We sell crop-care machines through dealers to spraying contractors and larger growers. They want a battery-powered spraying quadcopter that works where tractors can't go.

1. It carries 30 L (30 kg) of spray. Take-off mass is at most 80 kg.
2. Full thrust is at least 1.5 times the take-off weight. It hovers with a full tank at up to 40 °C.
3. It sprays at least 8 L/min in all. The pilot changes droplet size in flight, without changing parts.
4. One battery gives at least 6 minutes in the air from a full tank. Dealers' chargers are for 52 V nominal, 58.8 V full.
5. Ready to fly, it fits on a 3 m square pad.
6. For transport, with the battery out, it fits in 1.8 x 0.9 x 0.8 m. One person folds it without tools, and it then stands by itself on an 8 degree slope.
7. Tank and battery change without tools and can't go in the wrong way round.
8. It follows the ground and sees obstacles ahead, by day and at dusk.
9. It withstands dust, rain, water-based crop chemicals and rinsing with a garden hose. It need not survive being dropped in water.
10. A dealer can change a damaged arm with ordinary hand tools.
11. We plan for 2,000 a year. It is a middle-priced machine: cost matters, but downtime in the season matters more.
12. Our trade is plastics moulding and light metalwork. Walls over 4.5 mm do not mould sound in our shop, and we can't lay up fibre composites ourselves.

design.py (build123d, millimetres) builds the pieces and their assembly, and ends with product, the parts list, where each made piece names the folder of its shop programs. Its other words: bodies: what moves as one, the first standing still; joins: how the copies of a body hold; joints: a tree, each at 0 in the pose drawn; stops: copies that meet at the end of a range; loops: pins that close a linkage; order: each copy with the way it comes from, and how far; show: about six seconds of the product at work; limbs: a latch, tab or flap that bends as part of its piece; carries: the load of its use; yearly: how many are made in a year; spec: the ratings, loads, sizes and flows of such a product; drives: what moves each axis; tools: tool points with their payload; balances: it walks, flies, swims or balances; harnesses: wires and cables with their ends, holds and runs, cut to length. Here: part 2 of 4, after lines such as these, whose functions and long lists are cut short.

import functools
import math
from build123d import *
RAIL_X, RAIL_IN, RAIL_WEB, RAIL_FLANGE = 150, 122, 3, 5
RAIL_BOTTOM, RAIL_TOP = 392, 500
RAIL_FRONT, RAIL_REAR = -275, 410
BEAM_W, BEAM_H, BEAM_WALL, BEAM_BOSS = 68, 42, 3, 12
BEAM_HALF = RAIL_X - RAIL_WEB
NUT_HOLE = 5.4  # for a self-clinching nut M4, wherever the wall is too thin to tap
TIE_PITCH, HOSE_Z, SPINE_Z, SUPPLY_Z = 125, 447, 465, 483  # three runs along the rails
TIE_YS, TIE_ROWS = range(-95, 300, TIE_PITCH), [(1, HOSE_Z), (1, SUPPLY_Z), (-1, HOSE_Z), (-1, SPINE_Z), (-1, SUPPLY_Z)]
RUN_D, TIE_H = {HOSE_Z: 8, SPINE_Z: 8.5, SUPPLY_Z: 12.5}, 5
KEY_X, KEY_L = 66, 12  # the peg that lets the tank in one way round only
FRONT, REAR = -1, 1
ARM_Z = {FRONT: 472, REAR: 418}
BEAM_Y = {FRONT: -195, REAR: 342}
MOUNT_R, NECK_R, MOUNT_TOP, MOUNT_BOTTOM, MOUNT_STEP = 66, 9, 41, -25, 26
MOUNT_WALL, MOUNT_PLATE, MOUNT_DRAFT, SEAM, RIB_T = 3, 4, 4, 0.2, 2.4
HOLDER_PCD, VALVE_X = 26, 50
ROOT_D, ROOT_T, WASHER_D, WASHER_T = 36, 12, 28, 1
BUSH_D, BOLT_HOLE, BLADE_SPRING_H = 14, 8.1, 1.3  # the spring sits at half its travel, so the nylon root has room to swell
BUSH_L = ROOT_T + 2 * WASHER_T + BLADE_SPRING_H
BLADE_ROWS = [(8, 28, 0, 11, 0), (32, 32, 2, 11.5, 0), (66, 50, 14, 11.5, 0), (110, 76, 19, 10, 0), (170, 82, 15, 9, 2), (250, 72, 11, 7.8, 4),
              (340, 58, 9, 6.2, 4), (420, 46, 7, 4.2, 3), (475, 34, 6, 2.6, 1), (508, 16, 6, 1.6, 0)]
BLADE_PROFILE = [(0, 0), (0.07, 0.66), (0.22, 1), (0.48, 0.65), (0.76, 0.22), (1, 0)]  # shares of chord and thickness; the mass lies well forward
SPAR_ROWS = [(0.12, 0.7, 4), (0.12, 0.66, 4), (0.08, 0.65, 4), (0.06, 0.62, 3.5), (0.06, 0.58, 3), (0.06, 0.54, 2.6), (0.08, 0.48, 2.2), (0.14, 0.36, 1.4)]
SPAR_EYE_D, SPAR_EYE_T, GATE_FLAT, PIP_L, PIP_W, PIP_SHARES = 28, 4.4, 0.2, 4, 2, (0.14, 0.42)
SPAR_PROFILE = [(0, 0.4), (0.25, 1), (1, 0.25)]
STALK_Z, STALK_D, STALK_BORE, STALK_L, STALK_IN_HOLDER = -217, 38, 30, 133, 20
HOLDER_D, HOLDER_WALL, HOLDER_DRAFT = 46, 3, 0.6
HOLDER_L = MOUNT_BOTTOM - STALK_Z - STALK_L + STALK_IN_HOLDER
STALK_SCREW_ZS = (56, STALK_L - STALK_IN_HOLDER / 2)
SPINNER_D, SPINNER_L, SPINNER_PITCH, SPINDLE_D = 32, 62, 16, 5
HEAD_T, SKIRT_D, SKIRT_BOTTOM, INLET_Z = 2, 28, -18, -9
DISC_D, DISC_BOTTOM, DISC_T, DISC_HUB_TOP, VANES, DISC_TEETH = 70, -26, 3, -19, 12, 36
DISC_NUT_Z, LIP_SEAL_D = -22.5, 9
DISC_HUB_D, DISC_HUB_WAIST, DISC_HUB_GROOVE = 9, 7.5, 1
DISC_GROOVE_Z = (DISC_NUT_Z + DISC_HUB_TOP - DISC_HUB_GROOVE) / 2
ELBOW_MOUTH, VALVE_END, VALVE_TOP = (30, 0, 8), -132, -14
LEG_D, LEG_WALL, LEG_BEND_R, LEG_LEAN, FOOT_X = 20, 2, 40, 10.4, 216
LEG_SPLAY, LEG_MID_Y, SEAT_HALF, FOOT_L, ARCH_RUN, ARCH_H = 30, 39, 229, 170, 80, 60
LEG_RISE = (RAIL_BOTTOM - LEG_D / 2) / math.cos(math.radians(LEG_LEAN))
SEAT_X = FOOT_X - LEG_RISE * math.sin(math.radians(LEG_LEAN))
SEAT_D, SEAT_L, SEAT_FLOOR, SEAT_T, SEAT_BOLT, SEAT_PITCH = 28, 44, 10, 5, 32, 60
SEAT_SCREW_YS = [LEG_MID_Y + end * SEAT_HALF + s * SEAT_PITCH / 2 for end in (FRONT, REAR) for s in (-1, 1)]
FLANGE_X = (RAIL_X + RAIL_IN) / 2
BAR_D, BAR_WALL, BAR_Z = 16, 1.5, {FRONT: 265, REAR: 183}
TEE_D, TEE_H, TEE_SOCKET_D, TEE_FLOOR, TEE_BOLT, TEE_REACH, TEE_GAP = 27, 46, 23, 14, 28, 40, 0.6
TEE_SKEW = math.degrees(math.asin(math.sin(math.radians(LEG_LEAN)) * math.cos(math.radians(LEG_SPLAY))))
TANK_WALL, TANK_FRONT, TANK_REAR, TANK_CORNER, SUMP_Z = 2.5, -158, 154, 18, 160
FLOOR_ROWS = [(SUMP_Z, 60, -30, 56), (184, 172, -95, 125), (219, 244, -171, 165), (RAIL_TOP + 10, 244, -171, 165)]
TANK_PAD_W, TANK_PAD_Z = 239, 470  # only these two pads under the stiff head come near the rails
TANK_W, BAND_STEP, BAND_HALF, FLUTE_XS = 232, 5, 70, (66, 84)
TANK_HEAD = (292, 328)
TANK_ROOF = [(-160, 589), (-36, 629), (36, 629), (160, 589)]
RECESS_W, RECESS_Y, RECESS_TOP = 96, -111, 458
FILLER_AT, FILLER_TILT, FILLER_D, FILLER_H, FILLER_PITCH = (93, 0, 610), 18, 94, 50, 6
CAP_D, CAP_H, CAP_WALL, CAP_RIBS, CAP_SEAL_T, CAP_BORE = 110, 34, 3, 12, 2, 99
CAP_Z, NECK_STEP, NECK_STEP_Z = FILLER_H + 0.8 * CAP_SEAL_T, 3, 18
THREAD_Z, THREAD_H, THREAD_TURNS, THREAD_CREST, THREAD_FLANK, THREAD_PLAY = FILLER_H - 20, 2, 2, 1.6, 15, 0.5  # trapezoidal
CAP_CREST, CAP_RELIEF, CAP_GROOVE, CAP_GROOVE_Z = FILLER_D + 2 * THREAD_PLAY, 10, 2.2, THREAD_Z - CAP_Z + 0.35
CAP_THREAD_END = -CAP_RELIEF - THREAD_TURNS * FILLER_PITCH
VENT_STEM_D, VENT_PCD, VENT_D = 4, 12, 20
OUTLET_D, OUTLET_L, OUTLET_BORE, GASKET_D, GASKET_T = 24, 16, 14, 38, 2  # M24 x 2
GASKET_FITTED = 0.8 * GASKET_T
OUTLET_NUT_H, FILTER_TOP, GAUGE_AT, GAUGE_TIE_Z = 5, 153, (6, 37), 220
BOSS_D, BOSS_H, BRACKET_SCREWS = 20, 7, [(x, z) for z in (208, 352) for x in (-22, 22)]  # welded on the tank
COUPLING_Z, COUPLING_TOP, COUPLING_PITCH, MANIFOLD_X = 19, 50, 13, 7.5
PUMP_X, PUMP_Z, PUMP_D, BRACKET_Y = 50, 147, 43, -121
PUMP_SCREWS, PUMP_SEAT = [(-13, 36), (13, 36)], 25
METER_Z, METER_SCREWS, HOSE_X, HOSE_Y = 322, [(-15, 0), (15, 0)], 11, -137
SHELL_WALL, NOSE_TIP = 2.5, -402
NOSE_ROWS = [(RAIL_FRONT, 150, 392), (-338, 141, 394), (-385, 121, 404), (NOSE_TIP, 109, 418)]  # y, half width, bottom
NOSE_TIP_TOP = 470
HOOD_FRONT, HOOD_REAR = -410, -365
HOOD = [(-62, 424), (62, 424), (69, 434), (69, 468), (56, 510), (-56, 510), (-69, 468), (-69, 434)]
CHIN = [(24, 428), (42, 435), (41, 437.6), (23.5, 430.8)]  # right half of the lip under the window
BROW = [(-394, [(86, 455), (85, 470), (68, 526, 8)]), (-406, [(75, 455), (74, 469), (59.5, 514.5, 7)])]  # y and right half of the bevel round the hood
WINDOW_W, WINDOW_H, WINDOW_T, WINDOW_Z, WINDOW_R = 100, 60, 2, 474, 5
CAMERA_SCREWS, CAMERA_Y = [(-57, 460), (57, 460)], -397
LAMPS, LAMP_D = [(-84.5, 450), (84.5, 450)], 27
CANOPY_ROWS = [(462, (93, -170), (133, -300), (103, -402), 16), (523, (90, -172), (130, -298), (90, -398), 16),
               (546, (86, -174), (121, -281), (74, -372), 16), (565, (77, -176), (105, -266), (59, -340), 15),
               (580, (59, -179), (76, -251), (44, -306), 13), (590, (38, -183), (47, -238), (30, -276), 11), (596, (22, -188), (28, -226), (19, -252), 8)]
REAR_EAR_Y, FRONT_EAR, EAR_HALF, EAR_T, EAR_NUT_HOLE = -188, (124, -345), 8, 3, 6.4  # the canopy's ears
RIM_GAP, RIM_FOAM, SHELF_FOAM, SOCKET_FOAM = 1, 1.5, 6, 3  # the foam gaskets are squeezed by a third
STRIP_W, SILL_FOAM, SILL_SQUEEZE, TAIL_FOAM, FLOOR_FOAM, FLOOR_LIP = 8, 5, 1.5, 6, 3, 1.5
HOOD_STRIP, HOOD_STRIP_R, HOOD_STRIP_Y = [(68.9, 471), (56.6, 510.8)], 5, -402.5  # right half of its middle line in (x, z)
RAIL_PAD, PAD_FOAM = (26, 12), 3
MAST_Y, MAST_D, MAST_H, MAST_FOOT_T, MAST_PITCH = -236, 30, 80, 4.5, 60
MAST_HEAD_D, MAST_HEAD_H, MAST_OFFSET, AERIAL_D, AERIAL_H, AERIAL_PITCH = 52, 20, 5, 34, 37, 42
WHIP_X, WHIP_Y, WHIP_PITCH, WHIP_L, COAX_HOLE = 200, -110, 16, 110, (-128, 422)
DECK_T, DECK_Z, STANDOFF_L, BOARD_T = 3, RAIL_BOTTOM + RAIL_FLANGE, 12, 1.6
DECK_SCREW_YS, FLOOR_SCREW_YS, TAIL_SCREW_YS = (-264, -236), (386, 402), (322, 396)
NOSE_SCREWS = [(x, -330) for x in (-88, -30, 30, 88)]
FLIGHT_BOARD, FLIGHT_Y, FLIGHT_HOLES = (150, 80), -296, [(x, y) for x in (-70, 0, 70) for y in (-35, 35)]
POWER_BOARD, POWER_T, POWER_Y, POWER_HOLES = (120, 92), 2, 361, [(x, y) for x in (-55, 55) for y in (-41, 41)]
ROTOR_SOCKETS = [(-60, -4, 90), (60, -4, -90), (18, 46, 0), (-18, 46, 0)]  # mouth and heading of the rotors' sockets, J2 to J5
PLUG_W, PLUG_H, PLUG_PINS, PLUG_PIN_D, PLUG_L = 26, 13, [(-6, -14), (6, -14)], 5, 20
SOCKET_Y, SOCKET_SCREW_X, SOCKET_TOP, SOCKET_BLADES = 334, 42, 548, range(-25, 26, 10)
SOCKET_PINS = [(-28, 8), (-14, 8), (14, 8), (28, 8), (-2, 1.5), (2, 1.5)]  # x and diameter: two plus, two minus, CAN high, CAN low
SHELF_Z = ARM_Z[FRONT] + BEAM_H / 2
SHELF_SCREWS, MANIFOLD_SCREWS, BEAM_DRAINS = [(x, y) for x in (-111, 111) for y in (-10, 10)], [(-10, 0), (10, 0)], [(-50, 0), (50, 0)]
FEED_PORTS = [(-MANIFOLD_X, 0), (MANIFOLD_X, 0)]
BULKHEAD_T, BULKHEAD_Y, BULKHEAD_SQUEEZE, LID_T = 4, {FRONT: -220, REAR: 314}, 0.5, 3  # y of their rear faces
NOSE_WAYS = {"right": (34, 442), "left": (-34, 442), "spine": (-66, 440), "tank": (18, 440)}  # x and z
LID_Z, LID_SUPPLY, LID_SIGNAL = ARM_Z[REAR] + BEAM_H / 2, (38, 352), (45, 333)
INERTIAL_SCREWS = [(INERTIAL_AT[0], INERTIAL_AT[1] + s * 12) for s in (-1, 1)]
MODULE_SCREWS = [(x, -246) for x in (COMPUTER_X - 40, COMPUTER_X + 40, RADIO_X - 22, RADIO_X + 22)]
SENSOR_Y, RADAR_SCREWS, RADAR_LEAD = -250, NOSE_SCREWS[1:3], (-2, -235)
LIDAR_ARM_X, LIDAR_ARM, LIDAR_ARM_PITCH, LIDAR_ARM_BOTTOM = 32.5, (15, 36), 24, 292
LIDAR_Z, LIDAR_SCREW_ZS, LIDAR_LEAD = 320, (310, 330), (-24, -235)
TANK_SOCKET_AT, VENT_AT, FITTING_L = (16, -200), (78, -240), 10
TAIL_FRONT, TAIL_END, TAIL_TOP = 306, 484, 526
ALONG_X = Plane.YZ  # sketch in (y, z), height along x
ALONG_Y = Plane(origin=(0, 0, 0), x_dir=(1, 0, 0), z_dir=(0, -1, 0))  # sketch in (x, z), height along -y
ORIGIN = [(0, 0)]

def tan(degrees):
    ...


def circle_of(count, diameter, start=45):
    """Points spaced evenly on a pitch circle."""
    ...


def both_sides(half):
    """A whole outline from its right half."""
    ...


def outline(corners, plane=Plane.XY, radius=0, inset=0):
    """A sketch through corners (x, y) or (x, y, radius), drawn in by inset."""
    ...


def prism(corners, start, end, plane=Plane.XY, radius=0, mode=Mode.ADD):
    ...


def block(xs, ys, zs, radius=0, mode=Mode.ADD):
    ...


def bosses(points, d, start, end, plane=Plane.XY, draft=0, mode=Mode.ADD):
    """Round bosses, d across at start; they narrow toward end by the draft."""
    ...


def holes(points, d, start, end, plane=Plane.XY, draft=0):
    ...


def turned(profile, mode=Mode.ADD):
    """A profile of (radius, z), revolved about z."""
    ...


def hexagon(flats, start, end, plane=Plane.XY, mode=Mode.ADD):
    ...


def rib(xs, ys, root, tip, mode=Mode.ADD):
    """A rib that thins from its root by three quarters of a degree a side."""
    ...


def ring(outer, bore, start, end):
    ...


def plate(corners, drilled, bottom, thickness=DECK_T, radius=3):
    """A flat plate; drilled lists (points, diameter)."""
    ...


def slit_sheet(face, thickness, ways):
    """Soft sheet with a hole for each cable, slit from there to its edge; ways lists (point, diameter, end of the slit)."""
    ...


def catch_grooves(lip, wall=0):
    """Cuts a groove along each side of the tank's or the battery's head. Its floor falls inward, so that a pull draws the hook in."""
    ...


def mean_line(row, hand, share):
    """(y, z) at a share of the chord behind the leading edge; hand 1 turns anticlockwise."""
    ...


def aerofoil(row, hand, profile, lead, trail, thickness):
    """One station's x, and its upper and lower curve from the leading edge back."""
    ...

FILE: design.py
def blade_sections(hand):
    return [aerofoil(row, hand, BLADE_PROFILE, 0, 1, row[3]) for row in BLADE_ROWS]


def spar_sections(hand):
    return [aerofoil(row, hand, SPAR_PROFILE, *spar) for row, spar in zip(BLADE_ROWS, SPAR_ROWS)]


@functools.cache
def whole_blade(hand):
    """Solid, and thick and stiff enough not to flutter under an estimated 4500 rpm when moist."""
    with BuildPart() as piece:
        for x, upper, lower in blade_sections(hand):
            with BuildSketch(ALONG_X.offset(x)):
                with BuildLine():
                    Spline(*upper)
                    Line(upper[-1], lower[-1])
                    Spline(*lower[::-1])
                    Line(lower[0], upper[0])
                make_face()
        loft()
        for s in (-1, 1):
            bosses(ORIGIN, ROOT_D, 0, s * ROOT_T / 2, draft=2)
        holes(ORIGIN, BUSH_D + 0.2, -ROOT_T, ROOT_T)
    return piece.part


@functools.cache
def spar_room(hand):
    """The spar, with the pips that centre it in the blade's mould left long."""
    with BuildPart() as room:
        loft([outline(upper + lower[::-1], ALONG_X.offset(x)) for x, upper, lower in spar_sections(hand)], ruled=True)
        for s in (-1, 1):
            bosses(ORIGIN, SPAR_EYE_D, 0, s * SPAR_EYE_T / 2, draft=2)
            for row in BLADE_ROWS[2:len(SPAR_ROWS) - 1]:
                for y, z in (mean_line(row, hand, share) for share in PIP_SHARES):
                    rib((row[0] - PIP_L / 2, row[0] + PIP_L / 2), (y - PIP_W / 2, y + PIP_W / 2), z, z + s * ROOT_T)
    return room.part


def blade_spar(hand):
    with BuildPart() as shot:
        add(spar_room(hand))
        add(whole_blade(hand), mode=Mode.INTERSECT)
        block((-ROOT_D, GATE_FLAT - SPAR_EYE_D / 2), (-ROOT_D, ROOT_D), (-ROOT_T, ROOT_T), mode=Mode.SUBTRACT)  # room for the gate's scar
    return shot.part


def blade(hand):
    """No wall over 4.5 moulds sound, so the solid blade is two shots of one nylon: a spar, and the blade over it"""
    with BuildPart() as shot:
        add(whole_blade(hand))
        add(spar_room(hand), mode=Mode.SUBTRACT)
    return shot.part


def make_anticlockwise_spar():
    return blade_spar(1)


def make_clockwise_spar():
    return blade_spar(-1)


def make_anticlockwise_blade():
    return blade(1)


def make_clockwise_blade():
    return blade(-1)


def make_blade_washer():
    return ring(WASHER_D, BUSH_D + 0.2, 0, WASHER_T)


BUSH_PROFILE = [(BUSH_D / 2 - 0.4, BUSH_L), (BUSH_D / 2, BUSH_L - 0.4), (BUSH_D / 2, 0)]


def make_blade_bush():
    """The bolt clamps it between hub and cap plate, and the blade swings on it"""
    with BuildPart() as bush:
        turned(BUSH_PROFILE + [(BOLT_HOLE / 2, 0), (BOLT_HOLE / 2, BUSH_L)])
    return bush.part


# Atomizers

def make_atomizer_holder(drilled=True):
    """A cup that hangs from z = 0; the stalk stops on its four ribs."""
    seat = STALK_IN_HOLDER - HOLDER_L
    with BuildPart() as holder:
        bosses(ORIGIN, HOLDER_D, -HOLDER_L, 0, draft=HOLDER_DRAFT)
        holes(ORIGIN, STALK_D + 0.75, -HOLDER_L, -HOLDER_WALL, draft=HOLDER_DRAFT)
        for s in (-1, 1):
            rib((s * 15, s * 21), (-1.4, 1.4), -HOLDER_WALL, seat)
            rib((-1.4, 1.4), (s * 15, s * 21), -HOLDER_WALL, seat)
        bosses(circle_of(4, HOLDER_PCD), 6.8, -HOLDER_WALL, -12, draft=1)
        holes(circle_of(4, HOLDER_PCD), 2.45, -12, 0, draft=HOLDER_DRAFT)
        holes(ORIGIN, 12.4, -HOLDER_WALL, 0)
        if drilled:
            holes([(0, seat - STALK_IN_HOLDER / 2)], 3.4, -HOLDER_D, HOLDER_D, ALONG_Y)
    return holder.part


def make_atomizer_stalk():
    """The motor lies in its lower end and is cooled by it."""
    with BuildPart() as stalk:
        bosses(ORIGIN, STALK_D, 0, STALK_L)
        chamfer(stalk.edges().filter_by(GeomType.CIRCLE), 0.5)
        holes(ORIGIN, STALK_BORE, 0, STALK_L)
        holes(ORIGIN, SPINNER_D, 0, HEAD_T + SPINNER_L + 0.5)
        holes(ORIGIN, SPINNER_D + 1, 0, 1, draft=45)
        holes([(0, STALK_SCREW_ZS[0])], 3.4, -STALK_D, STALK_D, ALONG_Y)
        holes([(0, STALK_SCREW_ZS[1])], 3, -STALK_D, STALK_D, ALONG_Y)
    return stalk.part


HEAD_POCKET = ((12.8, 16.5), (-2.2, 2.2))


def make_atomizer_head(drilled=True):
    """The liquid chamber, open toward the disc, with the tube that keeps the liquid off the spindle."""
    with BuildPart() as head:
        bosses(ORIGIN, STALK_D, 0, -HEAD_T, draft=2)
        bosses(ORIGIN, SPINNER_D - 0.2, 0, HEAD_T, draft=2)
        bosses(ORIGIN, SKIRT_D, -HEAD_T, SKIRT_BOTTOM, draft=1)
        loft([outline([(10, -4.5), (18, -4.5), (18, 4.5), (10, 4.5)], Plane.XY.offset(z), inset=i) for z, i in ((-HEAD_T, 0), (INLET_Z - 4.5, 0.15))])
        holes(ORIGIN, 22.4, -HEAD_T, SKIRT_BOTTOM, draft=-1)
        bosses(ORIGIN, 9.6, -HEAD_T, SKIRT_BOTTOM, draft=1)
        holes(ORIGIN, SPINDLE_D + 1, 0, SKIRT_BOTTOM, draft=0.5)
        holes(ORIGIN, LIP_SEAL_D, 0, HEAD_T)  # lip seal 5 x 9 x 2
        holes(circle_of(2, SPINNER_PITCH, 90), 3.4, -HEAD_T, HEAD_T)
        rib(*HEAD_POCKET, HEAD_T, -5, Mode.SUBTRACT)
        if drilled:
            holes([(0, INLET_Z)], 5, 9, 20, ALONG_X)  # M5 port
        else:
            holes([(0, INLET_Z)], 4, 20, 9, ALONG_X, draft=1)
    return head.part


def disc_hub_blank():
    with BuildPart() as blank:
        bosses(ORIGIN, DISC_HUB_D, DISC_NUT_Z, DISC_HUB_TOP)
        add(ring(DISC_HUB_D, DISC_HUB_WAIST, DISC_GROOVE_Z, DISC_GROOVE_Z + DISC_HUB_GROOVE), mode=Mode.SUBTRACT)
    return blank.part


def disc_hub_bore(plane=Plane.XY):
    """Driven by the spindle's flat."""
    with BuildSketch(plane) as bore:
        Circle(2.05)
        with Locations((2.55, 0)):
            Rectangle(2, 5, mode=Mode.SUBTRACT)
    return bore.sketch


def make_disc_hub():
    """Knurled and moulded into the disc: the nut clamps steel on the spindle's shoulder, and the flat drives steel"""
    with BuildPart() as hub:
        add(disc_hub_blank())
        extrude(disc_hub_bore(Plane.XY.offset(DISC_NUT_Z)), amount=DISC_HUB_TOP - DISC_NUT_Z, mode=Mode.SUBTRACT)
    return hub.part


def make_atomizer_disc():
    face = DISC_BOTTOM + DISC_T
    with BuildPart() as disc:
        bosses(ORIGIN, DISC_D, DISC_BOTTOM, face, draft=2)
        bosses(ORIGIN, 16, face, DISC_HUB_TOP, draft=2)
        holes(ORIGIN, 11.5, DISC_BOTTOM, DISC_NUT_Z, draft=2)  # room for the lock nut and its socket wrench
        with BuildSketch(Plane.XY.offset(face)):
            with PolarLocations(21, VANES):
                Rectangle(18, 1.5, rotation=25)
            with PolarLocations(DISC_D / 2 - 2, DISC_TEETH):
                Rectangle(2.6, 2)
        extrude(amount=2.5)
        add(disc_hub_blank(), mode=Mode.SUBTRACT)
    return disc.part


def make_atomizer_motor():
    with BuildPart() as motor:
        bosses(ORIGIN, SPINNER_D - 0.1, HEAD_T, HEAD_T + SPINNER_L)
        holes(ORIGIN, SPINDLE_D + 0.06, HEAD_T, 48)
        holes(ORIGIN, 15, 11.9, 42.1)
        holes(circle_of(2, SPINNER_PITCH, 90), 3, HEAD_T, HEAD_T + 6)
        for s in (-1, 1):
            holes([(0, STALK_SCREW_ZS[0])], 3, s * 9, s * SPINNER_D, ALONG_Y)
    return motor.part


def make_atomizer_spindle():
    with BuildPart() as spindle:
        bosses(ORIGIN, SPINDLE_D, DISC_HUB_TOP, 47)
        bosses(ORIGIN, 14, 12, 42)
        bosses(ORIGIN, 4, DISC_BOTTOM - 3, DISC_HUB_TOP)
        block((1.5, 3), (-3, 3), (DISC_BOTTOM - 4, DISC_HUB_TOP), mode=Mode.SUBTRACT)
    return spindle.part


def make_inlet_elbow():
    with BuildPart() as elbow:
        bosses([(0, INLET_Z)], 5, 12, 18, ALONG_X)
        bosses([(0, INLET_Z)], 9, 18, ELBOW_MOUTH[0], ALONG_X)
        bosses([ELBOW_MOUTH[:2]], 11, INLET_Z - 5, ELBOW_MOUTH[2])
        holes([(0, INLET_Z)], 3, 12, ELBOW_MOUTH[0], ALONG_X)
        holes([ELBOW_MOUTH[:2]], 4, INLET_Z - 2, ELBOW_MOUTH[2])
    return elbow.part


def make_drip_valve():
    """Opens at half a bar; its stem ends in the nut of the atomizer's hose."""
    with BuildPart() as valve:
        turned([(2, VALVE_TOP), (6, VALVE_TOP), (6, MOUNT_BOTTOM), (10, MOUNT_BOTTOM), (10, -66), (4.5, -76), (4.5, -112), (7.5, -116), (7.5, VALVE_END), (2, VALVE_END)])
    return valve.part


def make_valve_elbow():
    with BuildPart() as elbow:
        hexagon(15, MOUNT_BOTTOM + MOUNT_WALL, 2)
        bosses([(0, -5)], 12, -16, 0, ALONG_X)
        holes(ORIGIN, 12, MOUNT_BOTTOM, VALVE_TOP + GASKET_FITTED)
        holes(ORIGIN, 6, VALVE_TOP, -2)
        holes([(0, -5)], 5, -16, 0, ALONG_X)
    return elbow.part


# Landing gear

def leg_corners():
    """The leg's centre line in its own plane: down from one seat, a foot, the raised skid, a foot, and up again."""
    splay = math.radians(LEG_SPLAY)
    heel = SEAT_HALF + LEG_RISE * math.tan(splay)
    top = (SEAT_HALF + (SEAT_FLOOR + 1) * math.sin(splay), LEG_RISE - (SEAT_FLOOR + 1) * math.cos(splay))
    return both_sides([top, (heel, 0), (heel - FOOT_L, 0), (heel - FOOT_L - ARCH_RUN, ARCH_H)])


def leg_place(side):
    """The leg's x runs rearward and its y up its slope."""
    return Pos(side * FOOT_X, LEG_MID_Y, LEG_D / 2) * Rot(0, -side * LEG_LEAN, 0) * ALONG_X.location


def seat_on_leg(end):
    """On the rail's underside, z up the leg and x square to the leg's plane."""
    return Plane(origin=(end * SEAT_HALF, LEG_RISE, 0), x_dir=(0, 0, 1), z_dir=(-end * tan(LEG_SPLAY), 1, 0)).location


def tee_drop(end):
    return (RAIL_BOTTOM - BAR_Z[end]) / math.cos(math.radians(LEG_LEAN)) / math.cos(math.radians(LEG_SPLAY))


def tee_place(side, end):
    """z up the leg, x toward the crossbar."""
    on_leg = Plane(leg_place(side) * seat_on_leg(end) * Pos(0, 0, -tee_drop(end)))
    inward = Vector(-side, 0, 0)
    return Plane(origin=on_leg.origin, x_dir=inward - on_leg.z_dir * inward.dot(on_leg.z_dir), z_dir=on_leg.z_dir).location


def leg_bolts(side):
    """Planes whose z runs along each bolt through the leg."""
    seats = [seat_on_leg(end) * Pos(0, 0, -SEAT_BOLT) * Rot(0, 90, 0) for end in BAR_Z]
    tees = [leg_place(side).inverse() * tee_place(side, end) * Rot(90, 0, 0) for end in BAR_Z]
    return [Plane(place) for place in seats + tees]


def leg(side):
    with BuildPart() as piece:
        with BuildLine() as path:
            FilletPolyline(*leg_corners(), radius=LEG_BEND_R)
        with BuildSketch(Plane(origin=path.wire() @ 0, z_dir=path.wire() % 0)):
            Circle(LEG_D / 2)
            Circle(LEG_D / 2 - LEG_WALL, mode=Mode.SUBTRACT)
        sweep(path=path.wire())
        for plane in leg_bolts(side):
            holes(ORIGIN, 4.5, -LEG_D, LEG_D, plane)
    return piece.part


def make_right_leg():
    return leg(1)


def make_left_leg():
    return leg(-1)


def seat_face(end):
    """The rail's underside as the right leg's seat sees it."""
    seat = leg_place(1) * seat_on_leg(end)
    return Plane(seat.inverse() * Pos(seat.position))


SEAT_SCREWS = [(FLANGE_X - SEAT_X, s * SEAT_PITCH / 2) for s in (-1, 1)]


def seat_casting(end):
    face = seat_face(end)
    under = Plane(origin=(0, 0, -SEAT_T / face.z_dir.Z), x_dir=face.x_dir, z_dir=face.z_dir)
    corners = [(-21, -38), (-1, -38), (17, -18), (17, 18), (-1, 38), (-21, 38)]
    with BuildPart() as casting:
        loft([outline(corners, face, 6), outline(corners, under, 6, inset=0.3)])
        with BuildPart():
            bosses(ORIGIN, SEAT_D - 1, -SEAT_L, 10, draft=-1)
            split(bisect_by=face.offset(-1), keep=Keep.BOTTOM)
        turned([(0, 3.2 - SEAT_FLOOR), (9.5, 3.2 - SEAT_FLOOR, 1), (10.5, 10), (0, 10)], Mode.SUBTRACT)
    return casting.part


def leg_seat(end):
    with BuildPart() as seat:
        add(seat_casting(end))
        holes(ORIGIN, LEG_D + 0.2, -SEAT_L, -SEAT_FLOOR)
        holes([(0, -SEAT_BOLT)], 4.5, -SEAT_D, SEAT_D, ALONG_X)
        holes(SEAT_SCREWS, 5.5, -SEAT_T - 1, 1, seat_face(end))
    return seat.part


def make_leg_seat_a():
    return leg_seat(FRONT)


def make_leg_seat_b():
    return leg_seat(REAR)


TEE_BRANCH = Rot(0, 90 - TEE_SKEW, 0)  # z along the crossbar
TEE_BOLTS = [((0, 0), TEE_D + 1), ((TEE_BOLT * math.cos(math.radians(TEE_SKEW)), TEE_BOLT * math.sin(math.radians(TEE_SKEW))), TEE_SOCKET_D + 1)]  # place, grip


def leg_clamp(side):
    """One half of the tee that clamps a crossbar to a leg."""
    with BuildPart() as half:
        turned([(0, -TEE_H / 2), (TEE_D / 2 - 1.5, -TEE_H / 2), (TEE_D / 2, 5 - TEE_H / 2), (TEE_D / 2, TEE_H / 2 - 5), (TEE_D / 2 - 1.5, TEE_H / 2), (0, TEE_H / 2)])
        bosses(ORIGIN, TEE_SOCKET_D, 0, TEE_REACH, Plane(TEE_BRANCH))
        prism(both_sides([(20, 8), (20, 25, 4), (8, 33)]), *sorted((0, -side * 3)), Plane(TEE_BRANCH * ALONG_Y.location))  # gussets
        for point, grip in TEE_BOLTS:
            bosses([point], 9.5, 0, -side * grip / 2, ALONG_Y, draft=1)
            holes([point], 4.5, -grip, grip, ALONG_Y)
        holes(ORIGIN, LEG_D, -TEE_H, TEE_H)
        holes(ORIGIN, BAR_D, 0, TEE_REACH, Plane(TEE_BRANCH))
        block((-50, 50), (side * TEE_GAP / 2, -side * 50), (-50, 50), mode=Mode.SUBTRACT)
    return half.part


def make_leg_clamp_a():
    return leg_clamp(1)


def make_leg_clamp_b():
    return leg_clamp(-1)


def bar_half(end):
    return tee_place(1, end).position.X - TEE_FLOOR - 0.5


def crossbar(end):
    with BuildPart() as bar:
        bosses(ORIGIN, BAR_D, -bar_half(end), bar_half(end), ALONG_X)
        holes(ORIGIN, BAR_D - 2 * BAR_WALL, -bar_half(end), bar_half(end), ALONG_X)
        holes([(s * (tee_place(1, end).position.X - TEE_BOLT), 0) for s in (-1, 1)], 4.5, -BAR_D, BAR_D)
    return bar.part


def make_front_crossbar():
    return crossbar(FRONT)


def make_rear_crossbar():
    return crossbar(REAR)


# Tank and pumps

FILLER = Pos(FILLER_AT) * Rot(0, FILLER_TILT, 0)


def thread_bead(crest, width, start, turns, rounded=0, wall=0):
    """The filler's thread, from the radius and the width of its crest."""
    root = FILLER_D / 2 - wall - 0.3
    tip, foot = width / 2, width / 2 + (crest - root) * tan(THREAD_FLANK)
    with BuildPart() as bead:
        with BuildLine() as path:
            Helix(FILLER_PITCH, turns * FILLER_PITCH, root, center=(0, 0, start))
        sweep(outline([(root, start - foot), (crest, start - tip, rounded), (crest, start + tip, rounded), (root, start + foot)], Plane.XZ), path.wire(), is_frenet=True)
    return bead.part.rotate(Axis.Z, 90)


def tank_plan():
    """The body from above. Flutes in front, a raised band on each side and two grooves behind keep the walls from bulging."""
    side = TANK_W / 2 - BAND_STEP
    flutes = [(x + across, TANK_FRONT + depth, 4) for x in FLUTE_XS for across, depth in ((-6, 0), (0, 4), (6, 0))]
    band = [(side, -BAND_HALF - 6, 5), (TANK_W / 2, -BAND_HALF, 5), (TANK_W / 2, BAND_HALF, 5), (side, BAND_HALF + 6, 5)]
    groove = [(KEY_X + across, TANK_REAR - depth, 5) for across, depth in ((17, 0), (11, KEY_L), (-11, KEY_L), (-17, 0))]
    return both_sides([*flutes, (side, TANK_FRONT, TANK_CORNER), *band, (side, TANK_REAR, TANK_CORNER), *groove])


def tank_section(row, lift, inset):
    z, width, front, rear = row
    return outline(both_sides([(width / 2, front), (width / 2, rear)]), Plane.XY.offset(z + lift), 24, inset)


def filler_neck(wall):
    """The strainer lies on the step inside it."""
    upper, step = FILLER_D / 2 - wall, NECK_STEP_Z + 0.4 * wall
    with BuildPart() as neck:
        turned([(0, -20), (upper - NECK_STEP, -20), (upper - NECK_STEP, step, 2 + wall), (upper, step + NECK_STEP, 5 - wall), (upper, FILLER_H), (0, FILLER_H)])
    return neck.part


@functools.cache
def tank_body(wall=0):
    """The tank's outside, or with wall the 30 litres inside it."""
    with BuildPart() as head:
        with BuildSketch(Plane(origin=(0, (TANK_FRONT + TANK_REAR) / 2, RAIL_TOP + wall))):
            RectangleRounded(TANK_HEAD[0] - 2 * wall, TANK_HEAD[1] - 2 * wall, 36 - wall)
        extrude(amount=140)
        roof = [TANK_ROOF[0], (*TANK_ROOF[1], 120), (*TANK_ROOF[2], 120), TANK_ROOF[3], (TANK_ROOF[3][0], 400), (TANK_ROOF[0][0], 400)]
        extrude(outline(roof, ALONG_Y, inset=wall), amount=200, both=True, mode=Mode.INTERSECT)
        fillet([e for e in head.edges() if e.bounding_box().min.Z > 560 and (e.length < 300)], 12 - wall)
        fillet(head.edges().group_by(Axis.Z)[0], 5.5 - wall)
        catch_grooves(2 * TANK_WALL, wall)
    with BuildPart() as pads:
        for side in (-1, 1):
            pad = both_sides([(BAND_HALF - 5, TANK_PAD_Z), (BAND_HALF - 5, RAIL_TOP + 40)])
            loft([outline(pad, ALONG_X.offset(side * (x - wall)), 12, inset) for x, inset in ((TANK_W / 2 - 0.5, wall / 4), (TANK_PAD_W / 2, 8 + wall / 4))], ruled=True)
    with BuildPart() as recess:
        block((-RECESS_W / 2 - wall, RECESS_W / 2 + wall), (-200, RECESS_Y + wall), (100, RECESS_TOP + wall), 16 + wall)
        fillet(recess.edges().group_by(Axis.Z)[-1], 8 + wall)
    with BuildPart() as body:
        loft([tank_section(row, lift * wall, inset * wall) for row, lift, inset in zip(FLOOR_ROWS, (1, 0.9, 0.9, 0), (0.2, 0.45, 0.45, 0.45))], ruled=True)
        extrude(outline(tank_plan(), inset=wall), amount=FLOOR_ROWS[-1][0], mode=Mode.INTERSECT)
        add(pads.part)
        add(recess.part, mode=Mode.SUBTRACT)
        add(head.part)
        fillet(body.edges(Select.NEW), 1.5 + wall)
        add(FILLER * filler_neck(wall))
        fillet(body.edges(Select.NEW), 1.5 + wall)
        if wall:
            add(FILLER * thread_bead(FILLER_D / 2 - wall + 0.45, 1, THREAD_Z, THREAD_TURNS, wall=wall))
        else:
            add(FILLER * thread_bead(FILLER_D / 2 + THREAD_H, THREAD_CREST, THREAD_Z, THREAD_TURNS, rounded=1))
    return body.part


def make_tank():
    with BuildPart() as tank:
        add(tank_body())
        add(tank_body(TANK_WALL), mode=Mode.SUBTRACT)
        holes(ORIGIN, OUTLET_D + 1, SUMP_Z, SUMP_Z + TANK_WALL)
        holes([GAUGE_AT], 6, SUMP_Z, SUMP_Z + TANK_WALL)
    return tank.part


def make_tank_outlet():
    """Goes in through the filler; a key in its bore holds it from below while its nut draws it down on the gasket"""
    flange = SUMP_Z + TANK_WALL + GASKET_FITTED
    with BuildPart() as outlet:
        hexagon(GASKET_D, flange, flange + 4)
        bosses(ORIGIN, OUTLET_D, SUMP_Z - OUTLET_L, flange)
        hexagon(OUTLET_BORE, SUMP_Z - OUTLET_L, flange + 4, mode=Mode.SUBTRACT)
    return outlet.part


def make_filler_cap(threaded=True):
    """z = 0 is the face that presses the seal."""
    rim = CAP_WALL - CAP_H
    with BuildPart() as cap:
        bosses(ORIGIN, CAP_BORE + 5.4, rim, CAP_WALL, draft=1)
        fillet(cap.edges().sort_by(Axis.Z)[-1], 4)
        with BuildSketch(Plane.XY.offset(rim)):
            with PolarLocations(CAP_D / 2 - 3, CAP_RIBS):
                RectangleRounded(6, 4, 1.5)
        extrude(amount=CAP_H - 5, taper=1)
        holes(ORIGIN, CAP_BORE + 0.2, CAP_THREAD_END, rim, draft=-1)
        holes(ORIGIN, CAP_CREST - 0.5, CAP_THREAD_END, 0, draft=0.6)
        if threaded:  # chased, in place of an unscrewing core
            holes(ORIGIN, CAP_CREST, CAP_THREAD_END, 0)
            holes(ORIGIN, CAP_BORE + 0.2, -CAP_RELIEF, -CAP_SEAL_T)
            for turn in range(-1, THREAD_TURNS + 1):
                add(thread_bead(CAP_BORE / 2, CAP_GROOVE, CAP_GROOVE_Z + turn * FILLER_PITCH, 1), mode=Mode.SUBTRACT)
        holes(ORIGIN, VENT_STEM_D, 0, CAP_WALL)
        holes(circle_of(4, VENT_PCD), 3.5, 0, CAP_WALL)
    return cap.part


def make_strainer():
    """Its windows are covered with mesh"""
    rim, seat, top = FILLER_D / 2 - TANK_WALL - 0.5, NECK_STEP_Z + 0.4 * TANK_WALL + NECK_STEP - 0.5, FILLER_H - 1
    with BuildPart() as basket:
        turned([(0, -60), (34, -60), (rim - 3.5, seat - 3.5), (rim, seat), (rim, top), (rim - 1.5, top), (rim - 1.5, seat + 0.5), (rim - 5, seat - 3), (32.6, -58.5), (0, -58.5)])
        holes(circle_of(6, 40), 16, -60, -58)
    return basket.part


def make_vent_valve():
    """Its umbrella lies under the cap's four holes: air comes in as the tank empties, and liquid stays in"""
    stem = VENT_STEM_D / 2
    with BuildPart() as valve:
        turned([(0, -1.6), (stem, -1.6), (VENT_D / 2, -0.5), (VENT_D / 2, 0), (stem, 0), (stem, CAP_WALL), (stem + 0.6, CAP_WALL),
                (stem - 0.5, CAP_WALL + 1.5), (0, CAP_WALL + 1.5)])
    return valve.part


def make_cap_seal():
    return ring(CAP_CREST + 0.1, FILLER_D - 10, -CAP_SEAL_T, 0)


BRACKET = both_sides([(71, 174), (71, 192), (38, 192), (30, 200), (30, 360)])  # in (x, z)
BRACKET_NUTS = [(s * PUMP_X + x, PUMP_Z + z) for s in (1, -1) for x, z in PUMP_SCREWS] + [(x, METER_Z + z) for x, z in METER_SCREWS]


def make_pump_bracket():
    """Screwed to four bosses in the tank's recess; carries both pumps and the flowmeter"""
    return plate(BRACKET, [(BRACKET_NUTS, NUT_HOLE), (BRACKET_SCREWS, 5.5), ([(-5, GAUGE_TIE_Z), (5, GAUGE_TIE_Z)], 4.5)], 0)


def make_tank_boss():
    with BuildPart() as boss:
        bosses(ORIGIN, BOSS_D, 0, BOSS_H)
        holes(ORIGIN, 5, 0.8, BOSS_H)
    return boss.part


def pump_ports(side):
    """Planes on the mouths of a pump's outlet and inlet, z outward."""
    return (Plane(origin=(-side * 27, HOSE_Y - BRACKET_Y, 44), z_dir=(-side * 0.5, 0, 0.87)), Plane(origin=(-side * 38, -4, 1), z_dir=(0, 1, 0)))


def pump(side):
    """Origin on the axis, at the back of the head; the ports lie toward the middle."""
    outlet, inlet = pump_ports(side)
    with BuildPart() as piece:
        prism(both_sides([(PUMP_D / 2, -PUMP_D / 2, 21), (PUMP_D / 2, 12), (26, 17, 2), (26, 25, 2), (19, 47, 6)]), 0, 30, ALONG_Y)
        bosses(ORIGIN, 40, -76, 0, ALONG_Y)
        bosses(ORIGIN, 13, -22, 0, outlet)
        prism([(-side * 20, 30), (-side * 43, 5), (-side * 35, -3), (-side * 15, 18)], 10, 22, ALONG_Y)
        bosses(ORIGIN, 13, -19, 0, inlet)
        holes(ORIGIN, 35, 4, 28, ALONG_Y)
        holes(ORIGIN, 8.06, -20, 30, ALONG_Y)
        holes(PUMP_SCREWS, 4.5, 0, 30, ALONG_Y)
        holes(PUMP_SCREWS, 8, PUMP_SEAT, 30, ALONG_Y)
    return piece.part


def make_pump_rotor():
    with BuildPart() as rotor:
        bosses(ORIGIN, 8, -19, 31, ALONG_Y)
        for start in (4.1, 25.9):
            bosses(ORIGIN, 32, start, start + 2, ALONG_Y)
        bosses(circle_of(3, 21, 90), 10, 6, 26, ALONG_Y)
    return rotor.part


FILTER_SEAT, GAUGE_SEAT = SUMP_Z - OUTLET_L - GASKET_FITTED, SUMP_Z - BOSS_H - GASKET_FITTED


def make_filter():
    with BuildPart() as unit:
        hexagon(36, 140, FILTER_TOP)
        block((-40, 19), (-20, 18), (130, 143), 8)
        bosses([(-23, 0)], 34, 88, 130)
        for x in (-12, 12):
            bosses([(x, PUMP_Z + 1)], 13, 12, 34, ALONG_Y)
        holes(ORIGIN, OUTLET_D, FILTER_SEAT, FILTER_TOP)
        holes(ORIGIN, OUTLET_BORE, 135, FILTER_SEAT)
        block((-30, 15), (-17.5, 0), (135, 140), 2, Mode.SUBTRACT)
        holes([(-23, 0)], 28, 91, 138)
        holes([(-11, -15), (11, -15)], 5, 138, PUMP_Z + 1)
        holes([(-12, PUMP_Z + 1), (12, PUMP_Z + 1)], 7, 13.5, 34, ALONG_Y)
    return unit.part


def make_level_gauge():
    """In a port of its own, away from the pumps' suction."""
    with BuildPart() as gauge:
        turned([(0, 88), (11, 88), (11, GAUGE_SEAT), (5, GAUGE_SEAT), (5, SUMP_Z - 1), (0, SUMP_Z - 1)])
    return gauge.part


def make_flowmeter():
    with BuildPart() as meter:
        prism(both_sides([(23, -18), (23, 18)]), 0, 30, ALONG_Y, 5)
        ports = [(s * HOSE_X, HOSE_Y - BRACKET_Y) for s in (-1, 1)]
        for d, start, end in ((13, -27, COUPLING_Z + 2), (12, COUPLING_Z + 2, COUPLING_Z + 4), (13, COUPLING_Z + 4, 31)):  # grooved for the couplings' latches
            bosses(ports, d, start, end)
        holes(ports, 6, -27, 31)
        holes([(x, -5) for x in (-18, 0, 18)], 4.2, -18, -13)  # M5 sockets
        holes(METER_SCREWS, 4.5, 0, 30, ALONG_Y)
        holes(METER_SCREWS, 8, PUMP_SEAT, 30, ALONG_Y)
    return meter.part


def make_hose_coupling():
    """Latches on the flowmeter and feeds one side's two atomizers; both halves shut when it is pulled off"""
    outlets = circle_of(2, COUPLING_PITCH, 90)
    with BuildPart() as coupling:
        bosses(ORIGIN, 19, COUPLING_Z, 36)
        block((-6.5, 6.5), (-13, 13), (34, COUPLING_TOP), 6)
        for d, start, end in ((13.1, COUPLING_Z, COUPLING_Z + 2.1), (12.1, COUPLING_Z, 31), (13.1, COUPLING_Z + 3.9, 31), (6, 31, 41)):
            holes(ORIGIN, d, start, end)
        block((-2, 2), (-COUPLING_PITCH / 2, COUPLING_PITCH / 2), (36, 41), mode=Mode.SUBTRACT)
        holes(outlets, 5, 36, COUPLING_TOP)
    return coupling.part


def manifold(end):
    """An elbow for each side's arm, in a beam's trough. The front ones are fed through the open side, the rear ones through the beam's wall."""
    drop, mouth = (-30, 14) if end == FRONT else (0, 20)
    inlets = [(x, drop) for x, _ in FEED_PORTS]
    with BuildPart() as piece:
        block((-15, 15), (-8, 8), (drop - 8, BEAM_H / 2 - BEAM_WALL), 2)
        bosses(ORIGIN, 14, -24, 24, ALONG_X)
        bosses(inlets, 13, 0, mouth, ALONG_Y)
        holes(inlets, 5, 0, mouth, ALONG_Y)
        holes(FEED_PORTS, 6, drop - 3, 3)
        for s in (-1, 1):
            holes(ORIGIN, 5, s * (MANIFOLD_X + 1), s * 24, ALONG_X)
        holes(MANIFOLD_SCREWS, 4, 10, 18)
    return piece.part


# Nose and tail

def nose_top(y):
    return RAIL_TOP + (NOSE_TIP_TOP - RAIL_TOP) * (y - RAIL_FRONT) / (NOSE_TIP - RAIL_FRONT)


NOSE_SLOPE = Plane(origin=(0, FRONT_EAR[1], nose_top(FRONT_EAR[1])), x_dir=(1, 0, 0), z_dir=(0, NOSE_TIP_TOP - RAIL_TOP, RAIL_FRONT - NOSE_TIP))

EAR_SCREWS = [(-FRONT_EAR[0], 0), (FRONT_EAR[0], 0)]


def nose_pads(z, half):
    """Cuts drafted strips along the shell's floor, z high where it is screwed to the deck."""
    for x, y in NOSE_SCREWS:
        slope = Plane(Pos(x, y, z - 0.02) * Rot(-0.6, 0, 0))
        prism(both_sides([(half - 1, RAIL_FRONT + 1 - y), (half, -350 - y)]), -8, 0, slope, mode=Mode.SUBTRACT)


@functools.cache
def nose_body(wall=0):
    """The lower nose with the camera's hood, or with wall the room in them."""
    sections = []
    for y, half, bottom in NOSE_ROWS:
        y += wall * (y == NOSE_TIP)
        sections.append(outline(both_sides([(half - 26, bottom), (half, bottom + 14), (half, nose_top(y))]), ALONG_Y.offset(-y), 6, wall))
    with BuildPart() as body:
        loft(sections, ruled=True)
        loft([outline(HOOD, ALONG_Y.offset(-HOOD_FRONT - 1.6 * wall), 5, wall), outline(HOOD, ALONG_Y.offset(-RAIL_FRONT), 5, wall - 3)], ruled=True)
        if wall:
            nose_pads(DECK_Z, 8)
        else:
            nose_pads(DECK_Z - 3, 5.5)
            prism(window_outline(0.2), -HOOD_FRONT - WINDOW_T, -HOOD_FRONT, ALONG_Y, WINDOW_R, Mode.SUBTRACT)
            extrude(outline(both_sides(CHIN), ALONG_Y.offset(-HOOD_FRONT)), amount=4, taper=3)
    return body.part


def window_outline(grown=0):
    return both_sides([(WINDOW_W / 2 + grown, WINDOW_Z - WINDOW_H / 2 - grown), (WINDOW_W / 2 + grown, WINDOW_Z + WINDOW_H / 2 + grown)])


def make_nose_shell(drilled=True):
    with BuildPart() as shell:
        add(nose_body())
        add(nose_body(SHELL_WALL), mode=Mode.SUBTRACT)
        prism(both_sides([(92, HOOD_REAR), (116, RAIL_FRONT + 1)]), 455, 530, mode=Mode.SUBTRACT)  # open under the canopy
        bosses(CAMERA_SCREWS, 6.5, -CAMERA_Y, -HOOD_FRONT - 3, ALONG_Y, draft=-1)
        holes(CAMERA_SCREWS, 2.3, -CAMERA_Y, -HOOD_FRONT - 3, ALONG_Y)
        prism(window_outline(-4), -HOOD_FRONT - 5, -HOOD_FRONT, ALONG_Y, 3, Mode.SUBTRACT)
        holes(LAMPS, 16.4, -NOSE_TIP - SHELL_WALL, -NOSE_TIP, ALONG_Y)
        if drilled:
            holes(NOSE_SCREWS, 4.5, RAIL_BOTTOM, DECK_Z)
            holes(EAR_SCREWS, EAR_NUT_HOLE, -SHELL_WALL, 0, NOSE_SLOPE)
    return shell.part


def make_window():
    with BuildPart() as pane:
        with BuildSketch():
            RectangleRounded(WINDOW_W, WINDOW_H, WINDOW_R)
        extrude(amount=WINDOW_T)
    return pane.part


RIM_PLANE = NOSE_SLOPE.offset(RIM_GAP)
CANOPY_RIM = [*[(y, nose_top(y) + RIM_GAP / NOSE_SLOPE.z_dir.Z) for y in (-460, RAIL_FRONT)], (RAIL_FRONT + 4, RAIL_TOP), (-110, RAIL_TOP), (-110, 400), (-460, 400)]  # all that lies under the rim, in (y, z)


@functools.cache
def canopy_body(wall=0):
    """A steep skirt up to the brow's crease and a crown above it, or with wall the room in them."""
    sections = [outline(both_sides(list(corners[::-1])), Plane.XY.offset(z - 0.75 * wall), radius, wall) for z, *corners, radius in CANOPY_ROWS]
    with BuildPart() as body:
        loft(sections[:2], ruled=True)
        loft(sections[1:])
        loft([outline(both_sides(half), Plane(Pos(0, y + wall, RAIL_TOP) * Rot(-1, 0, 0) * Pos(0, 0, -RAIL_TOP) * ALONG_Y.location), inset=0.4 * wall) for y, half in BROW], ruled=True)
        if not wall:
            block((-FLANGE_X - EAR_HALF, FLANGE_X + EAR_HALF), (REAR_EAR_Y - EAR_HALF, REAR_EAR_Y + EAR_HALF), (RAIL_TOP, RAIL_TOP + EAR_T), 5)
            ears = both_sides([(FRONT_EAR[0] + EAR_HALF - 1, -EAR_HALF), (FRONT_EAR[0] + EAR_HALF - 1, EAR_HALF)])
            extrude(outline(ears, RIM_PLANE, 5), amount=EAR_T / NOSE_SLOPE.z_dir.Z, dir=(0, 0, 1))
    return body.part


def make_canopy():
    with BuildPart() as canopy:
        add(canopy_body())
        add(canopy_body(SHELL_WALL), mode=Mode.SUBTRACT)
        prism(CANOPY_RIM, -200, 200, ALONG_X, mode=Mode.SUBTRACT)
        bosses(EAR_SCREWS, 9, 0, RIM_GAP + 1, NOSE_SLOPE)  # the ears' feet set the gasket's squeeze
        notch = [(71, 450), (70.2, 468), (56.8, 511, 5)]  # over the camera's hood
        prism(both_sides(notch), 385, 420, ALONG_Y, mode=Mode.SUBTRACT)
        holes([(-FLANGE_X, REAR_EAR_Y), (FLANGE_X, REAR_EAR_Y)], 4.5, RAIL_TOP, RAIL_TOP + EAR_T)
        holes([(x, NOSE_SLOPE.offset((RIM_GAP + EAR_T) / 2).origin.Y) for x, _ in EAR_SCREWS], 5.4, NOSE_TIP_TOP, RAIL_TOP)
    return canopy.part


AERIAL_SCREWS = [(MAST_OFFSET, s * AERIAL_PITCH / 2) for s in (-1, 1)]
MAST_SCREWS = [(0, s * MAST_PITCH / 2) for s in (-1, 1)]


def make_antenna_mast():
    cup, head = MAST_H - MAST_HEAD_H, [(MAST_OFFSET, 0)]
    with BuildPart() as mast:
        prism(both_sides([(5, -MAST_PITCH / 2 - 6, 4), (MAST_D / 2 + 2, 0, 14), (5, MAST_PITCH / 2 + 6, 4)]), 0, MAST_FOOT_T + 1)
        prism([(-MAST_PITCH, 0), (MAST_PITCH, 0), (MAST_PITCH, MAST_FOOT_T - 0.25), (0, MAST_FOOT_T + 0.25), (-MAST_PITCH, MAST_FOOT_T - 0.25)],
              -MAST_D, MAST_D, ALONG_X, mode=Mode.INTERSECT)
        bosses(ORIGIN, MAST_D, MAST_FOOT_T, cup)
        bosses(head, MAST_HEAD_D, cup, MAST_H)
        bosses(head, MAST_HEAD_D, cup, cup - 2, draft=84)
        holes(head, MAST_HEAD_D - 6, MAST_H, cup + 2.5, draft=1)
        bosses(AERIAL_SCREWS, 6.4, MAST_H, cup + 2, draft=-1)
        holes(AERIAL_SCREWS, 2.45, MAST_H, cup + 2.5, draft=0.6)
        holes(ORIGIN, MAST_D - 5, 0, cup + 2.5, draft=0.75)
        holes(MAST_SCREWS, 4.5, 0, MAST_FOOT_T + 1)
    return mast.part


TAIL_PLAN = both_sides([(RAIL_X, TAIL_FRONT - 3, 7), (RAIL_X, 440, 20), (108, TAIL_END, 20)])
TAIL_SCREWS = [(s * FLANGE_X, y) for s in (-1, 1) for y in TAIL_SCREW_YS]
TAIL_LEDGE = RAIL_TOP + DECK_T + SHELL_WALL


@functools.cache
def tail_body(wall=0):
    crown = both_sides([(128, TAIL_FRONT + 2), (128, 432), (96, 468)])
    with BuildPart() as body:
        loft([outline(TAIL_PLAN, Plane.XY.offset(RAIL_BOTTOM), inset=wall), outline(TAIL_PLAN, Plane.XY.offset(TAIL_LEDGE - wall), inset=wall + 3)], ruled=True)
        loft([outline(crown, Plane.XY.offset(TAIL_LEDGE - wall), 18, wall), outline(crown, Plane.XY.offset(TAIL_TOP - wall), 18, wall + 4)], ruled=True)
        fillet(body.edges().group_by(Axis.Z)[-1], 5 - wall)
    return body.part


def make_tail_cover():
    """Lies on the tail deck and closes the frame's end"""
    with BuildPart() as cover:
        add(tail_body())
        add(tail_body(SHELL_WALL), mode=Mode.SUBTRACT)
        prism([(290, 380), (RAIL_REAR + 2.5, 380), (RAIL_REAR + 0.5, RAIL_TOP + DECK_T), (290, RAIL_TOP + DECK_T)], -200, 200, ALONG_X, mode=Mode.SUBTRACT)
        block((-34, 34), (SOCKET_Y - 14, SOCKET_Y + 14), (TAIL_TOP - SHELL_WALL, TAIL_TOP), 4, Mode.SUBTRACT)
        holes(TAIL_SCREWS, 4.5, RAIL_TOP, TAIL_LEDGE)
    return cover.part


# Decks and boards
# Gaskets and rubber bulkheads shut both bays against spray and leave every hose joint outside; the boards are coated as well.

STANDOFF_HOLE = 4.2
DECK_SHOULDER = RAIL_FRONT + 2
NOSE_DECK = both_sides([(100, -338), (104, DECK_SHOULDER), (BEAM_HALF - 1, DECK_SHOULDER), (BEAM_HALF - 1, -165)])
SENSOR_SCREWS = [(LIDAR_ARM_X, SENSOR_Y + s * LIDAR_ARM_PITCH / 2) for s in (-1, 1)]
NOSE_DECK_CUT = [([(x, FLIGHT_Y + y) for x, y in FLIGHT_HOLES], STANDOFF_HOLE), ([RADAR_LEAD, LIDAR_LEAD], 12), (SENSOR_SCREWS + INERTIAL_SCREWS, 4.5),
                 ([TANK_SOCKET_AT, VENT_AT], 12.4), ([(s * FLANGE_X, SEAT_SCREW_YS[0]) for s in (-1, 1)], 7)]  # the last clear the tips of the leg seats' screws
NOSE_DECK_NUTS = [(s * FLANGE_X, y) for s in (-1, 1) for y in DECK_SCREW_YS] + NOSE_SCREWS
SHELF_REAR = -167
SHELF = both_sides([(100, -256), (108, RAIL_FRONT + 0.5), (RAIL_IN - 0.5, RAIL_FRONT + 0.5), (RAIL_IN - 0.5, SHELF_REAR)])
SHELF_CUT = [([(x, BEAM_Y[FRONT] + y) for x, y in SHELF_SCREWS] + MODULE_SCREWS, 4.5), ([(x, BEAM_Y[FRONT] + y) for x, y in MANIFOLD_SCREWS], 10)]
TAIL_FLOOR = both_sides([(BEAM_HALF - 0.3, 375.5), (BEAM_HALF - 0.3, 438.7, 17), (106.6, TAIL_END - 3.3, 17)])
TAIL_FLOOR_NUTS = [(s * FLANGE_X, y) for s in (-1, 1) for y in FLOOR_SCREW_YS]
TAIL_DECK = both_sides([(RAIL_X - 2, TAIL_FRONT), (RAIL_X - 2, RAIL_REAR)])
TAIL_DECK_CUT = [(TAIL_SCREWS, 4.5), ([(x, POWER_Y + y) for x, y in POWER_HOLES], STANDOFF_HOLE),
                 ([(x, SOCKET_Y) for x, _ in SOCKET_PINS[:4]], 11), ([(0, SOCKET_Y)], 10)]
TAIL_DECK_NUTS = [(s * SOCKET_SCREW_X, SOCKET_Y) for s in (-1, 1)]
WHIP_BRACKET = [(RAIL_IN + 4, -15), (WHIP_X + 11, -10), (WHIP_X + 11, 10), (RAIL_IN + 4, 15)]
WHIP_SCREWS = [(FLANGE_X, s * WHIP_PITCH / 2) for s in (-1, 1)]


def make_nose_deck():
    return plate(NOSE_DECK, NOSE_DECK_CUT + [(NOSE_DECK_NUTS, NUT_HOLE)], DECK_Z)


def make_computer_shelf():
    return plate(SHELF, SHELF_CUT, SHELF_Z)


def make_tail_floor():
    return plate(TAIL_FLOOR, [(TAIL_FLOOR_NUTS, NUT_HOLE)], DECK_Z)


def make_tail_deck():
    return plate(TAIL_DECK, TAIL_DECK_CUT + [(TAIL_DECK_NUTS, NUT_HOLE)], RAIL_TOP)


def make_whip_bracket():
    return plate(WHIP_BRACKET, [(WHIP_SCREWS, 4.5), ([(WHIP_X, 0)], 6.6)], 0)


def rail_run(side, z):
    """Where a run lies on its tie mounts, in (x, z)."""
    return side * (BEAM_HALF - TIE_H - RUN_D[z] / 2), z


def nose_bulkhead_cut():
    """Bonded to the deck, it presses under the front beam's lip and bends back to take the cables; the nicks pass the whips' coax."""
    top, coax = ARM_Z[FRONT] - BEAM_H / 2 + BULKHEAD_SQUEEZE, COAX_HOLE[1]
    corners = both_sides([(BEAM_HALF, DECK_Z + DECK_T), (BEAM_HALF, coax - 3), (BEAM_HALF - 3.5, coax), (BEAM_HALF, coax + 3), (BEAM_HALF, top)])
    return outline(corners), BULKHEAD_T, [((x, z), d, (x, top)) for (x, z), d in zip(NOSE_WAYS.values(), (5.6, 5.6, RUN_D[SPINE_Z], 3.4))]


def make_nose_bulkhead():
    return slit_sheet(*nose_bulkhead_cut())


def tail_bulkhead_cut():
    """Closes the frame between the rear beam and the tail deck."""
    flange = RAIL_TOP - RAIL_FLANGE
    corners = both_sides([(BEAM_HALF, LID_Z - BULKHEAD_SQUEEZE), (BEAM_HALF, flange), (RAIL_IN, flange), (RAIL_IN, RAIL_TOP)])
    return outline(corners), BULKHEAD_T, [(rail_run(side, z), RUN_D[z], (side * BEAM_HALF, z)) for side, z in TIE_ROWS]


def make_tail_bulkhead():
    return slit_sheet(*tail_bulkhead_cut())


def trough_lid_cut():
    """Parts the rear beam's hose joints from the power board above them."""
    front, rear = BULKHEAD_Y[REAR], BEAM_Y[REAR] + BEAM_W / 2 - 4
    ways = [((s * x, y), d, (s * x, edge)) for (x, y), d, edge in ((LID_SUPPLY, 14, rear), (LID_SIGNAL, 5.6, front)) for s in (-1, 1)]
    return outline(both_sides([(BEAM_HALF, front), (BEAM_HALF, rear)])), LID_T, ways


def make_trough_lid():
    return slit_sheet(*trough_lid_cut())


def make_shelf_gasket():
    """Under the canopy's level rim, from rail to rail."""
    corners = both_sides([(87, -178), (114, RAIL_FRONT), (RAIL_IN, RAIL_FRONT), (RAIL_IN, SHELF_REAR)])
    return plate(corners, [([(x, BEAM_Y[FRONT] + y) for x, y in SHELF_SCREWS], 9)], SHELF_Z + DECK_T, SHELF_FOAM, 1)


def make_rim_gasket():
    """Under each half of the canopy's sloping rim; y is measured up the slope from the ears."""
    return plate([(127, 71), (134, 48), (118.5, 0), (101, -58), (69, -61), (69, -50), (92, -48), (124, 47), (118, 71)], [], 0, RIM_FOAM, 1)


def make_socket_gasket():
    """Hugs the battery's socket on the tail cover; the battery presses it down."""
    with BuildPart() as gasket:
        block((-43, 43), (-20, 20), (0, SOCKET_FOAM), 6)
        block((-33, 33), (-13, 13), (0, SOCKET_FOAM), 4, Mode.SUBTRACT)
    return gasket.part


def make_hood_gasket():
    """A strip laid over the camera's hood, under the canopy's notch, from one rim gasket to the other."""
    with BuildPart() as gasket:
        with BuildSketch(ALONG_Y):
            with BuildLine():
                FilletPolyline(*both_sides(HOOD_STRIP), radius=HOOD_STRIP_R + RIM_FOAM / 2)
            trace(line_width=RIM_FOAM)
        extrude(amount=STRIP_W / 2, both=True)
    return gasket.part


def make_sill_gasket():
    """Under the nose deck, from rail to rail; the rear edge of the shell's floor presses into it."""
    return plate(both_sides([(RAIL_IN, 0), (RAIL_IN, STRIP_W)]), [], 0, SILL_FOAM, 0.5)


def make_rail_gasket():
    """Stops each rail's channel over the front beam, and at its mouth beside the shell's chamfer."""
    length, width = RAIL_PAD
    return plate(both_sides([(length / 2, 0), (length / 2, width)]), [], 0, PAD_FOAM, 0.5)


def make_tail_gasket():
    """Bonded inside a rail's end, it laps the seam to the tail cover, whose leaning wall wedges it in. Drawn in (y, z)."""
    floor, flange, ledge = DECK_Z + DECK_T, RAIL_TOP - RAIL_FLANGE, RAIL_TOP + DECK_T
    corners = [(-STRIP_W, floor), (0, floor), (0, floor + FLOOR_FOAM), (STRIP_W, floor + FLOOR_FOAM), (STRIP_W, ledge), (0, ledge), (0, flange), (-STRIP_W, flange)]
    return plate(corners, [], -TAIL_FOAM / 2, TAIL_FOAM, 0.5)


def make_floor_gasket():
    """Stands out over the tail floor's edge, and wipes the cover's wall."""
    with BuildPart() as gasket:
        extrude(outline(TAIL_FLOOR, inset=-FLOOR_LIP), amount=FLOOR_FOAM)
        extrude(outline(TAIL_FLOOR, inset=STRIP_W - FLOOR_LIP), amount=FLOOR_FOAM, mode=Mode.SUBTRACT)
        block((-RAIL_X, RAIL_X), (TAIL_FRONT, RAIL_REAR), (0, FLOOR_FOAM), mode=Mode.SUBTRACT)
    return gasket.part


def bare_board(size, drilled, thickness):
    return plate(both_sides([(size[0] / 2, -size[1] / 2), (size[0] / 2, size[1] / 2)]), drilled, 0, thickness, 0)


def make_flight_board():
    return bare_board(FLIGHT_BOARD, [(FLIGHT_HOLES, 3.2)], BOARD_T)


ON_POWER_BOARD = [Pos(x, y, POWER_T) * Rot(0, 0, heading) for x, y, heading in ROTOR_SOCKETS]


def make_power_board():
    """Hangs parts down, turned over about y, on the battery socket's pins."""
    pins = [tuple((place * Pos(pin)).position)[:2] for place in ON_POWER_BOARD for pin in PLUG_PINS]
    return bare_board(POWER_BOARD, [(POWER_HOLES, 3.2), (pins, PLUG_PIN_D + 0.2)] + [([(-x, SOCKET_Y - POWER_Y)], d + 0.2) for x, d in SOCKET_PINS], POWER_T)


def lidar_arm_section(plane=Plane.XY):
    with BuildSketch(plane) as section:
        RectangleRounded(*LIDAR_ARM, 5)
        with GridLocations(0, LIDAR_ARM_PITCH, 1, 2):
            Circle(1.65, mode=Mode.SUBTRACT)
    return section.sketch


def make_lidar_arm():
    with BuildPart() as arm:
        extrude(lidar_arm_section(Plane.XY.offset(LIDAR_ARM_BOTTOM)), amount=DECK_Z - LIDAR_ARM_BOTTOM)
        holes(circle_of(2, LIDAR_ARM_PITCH, 90), 4, DECK_Z - 10, DECK_Z)
        holes([(0, z) for z in LIDAR_SCREW_ZS], 4.5, -10, 10, ALONG_X)
    return arm.part
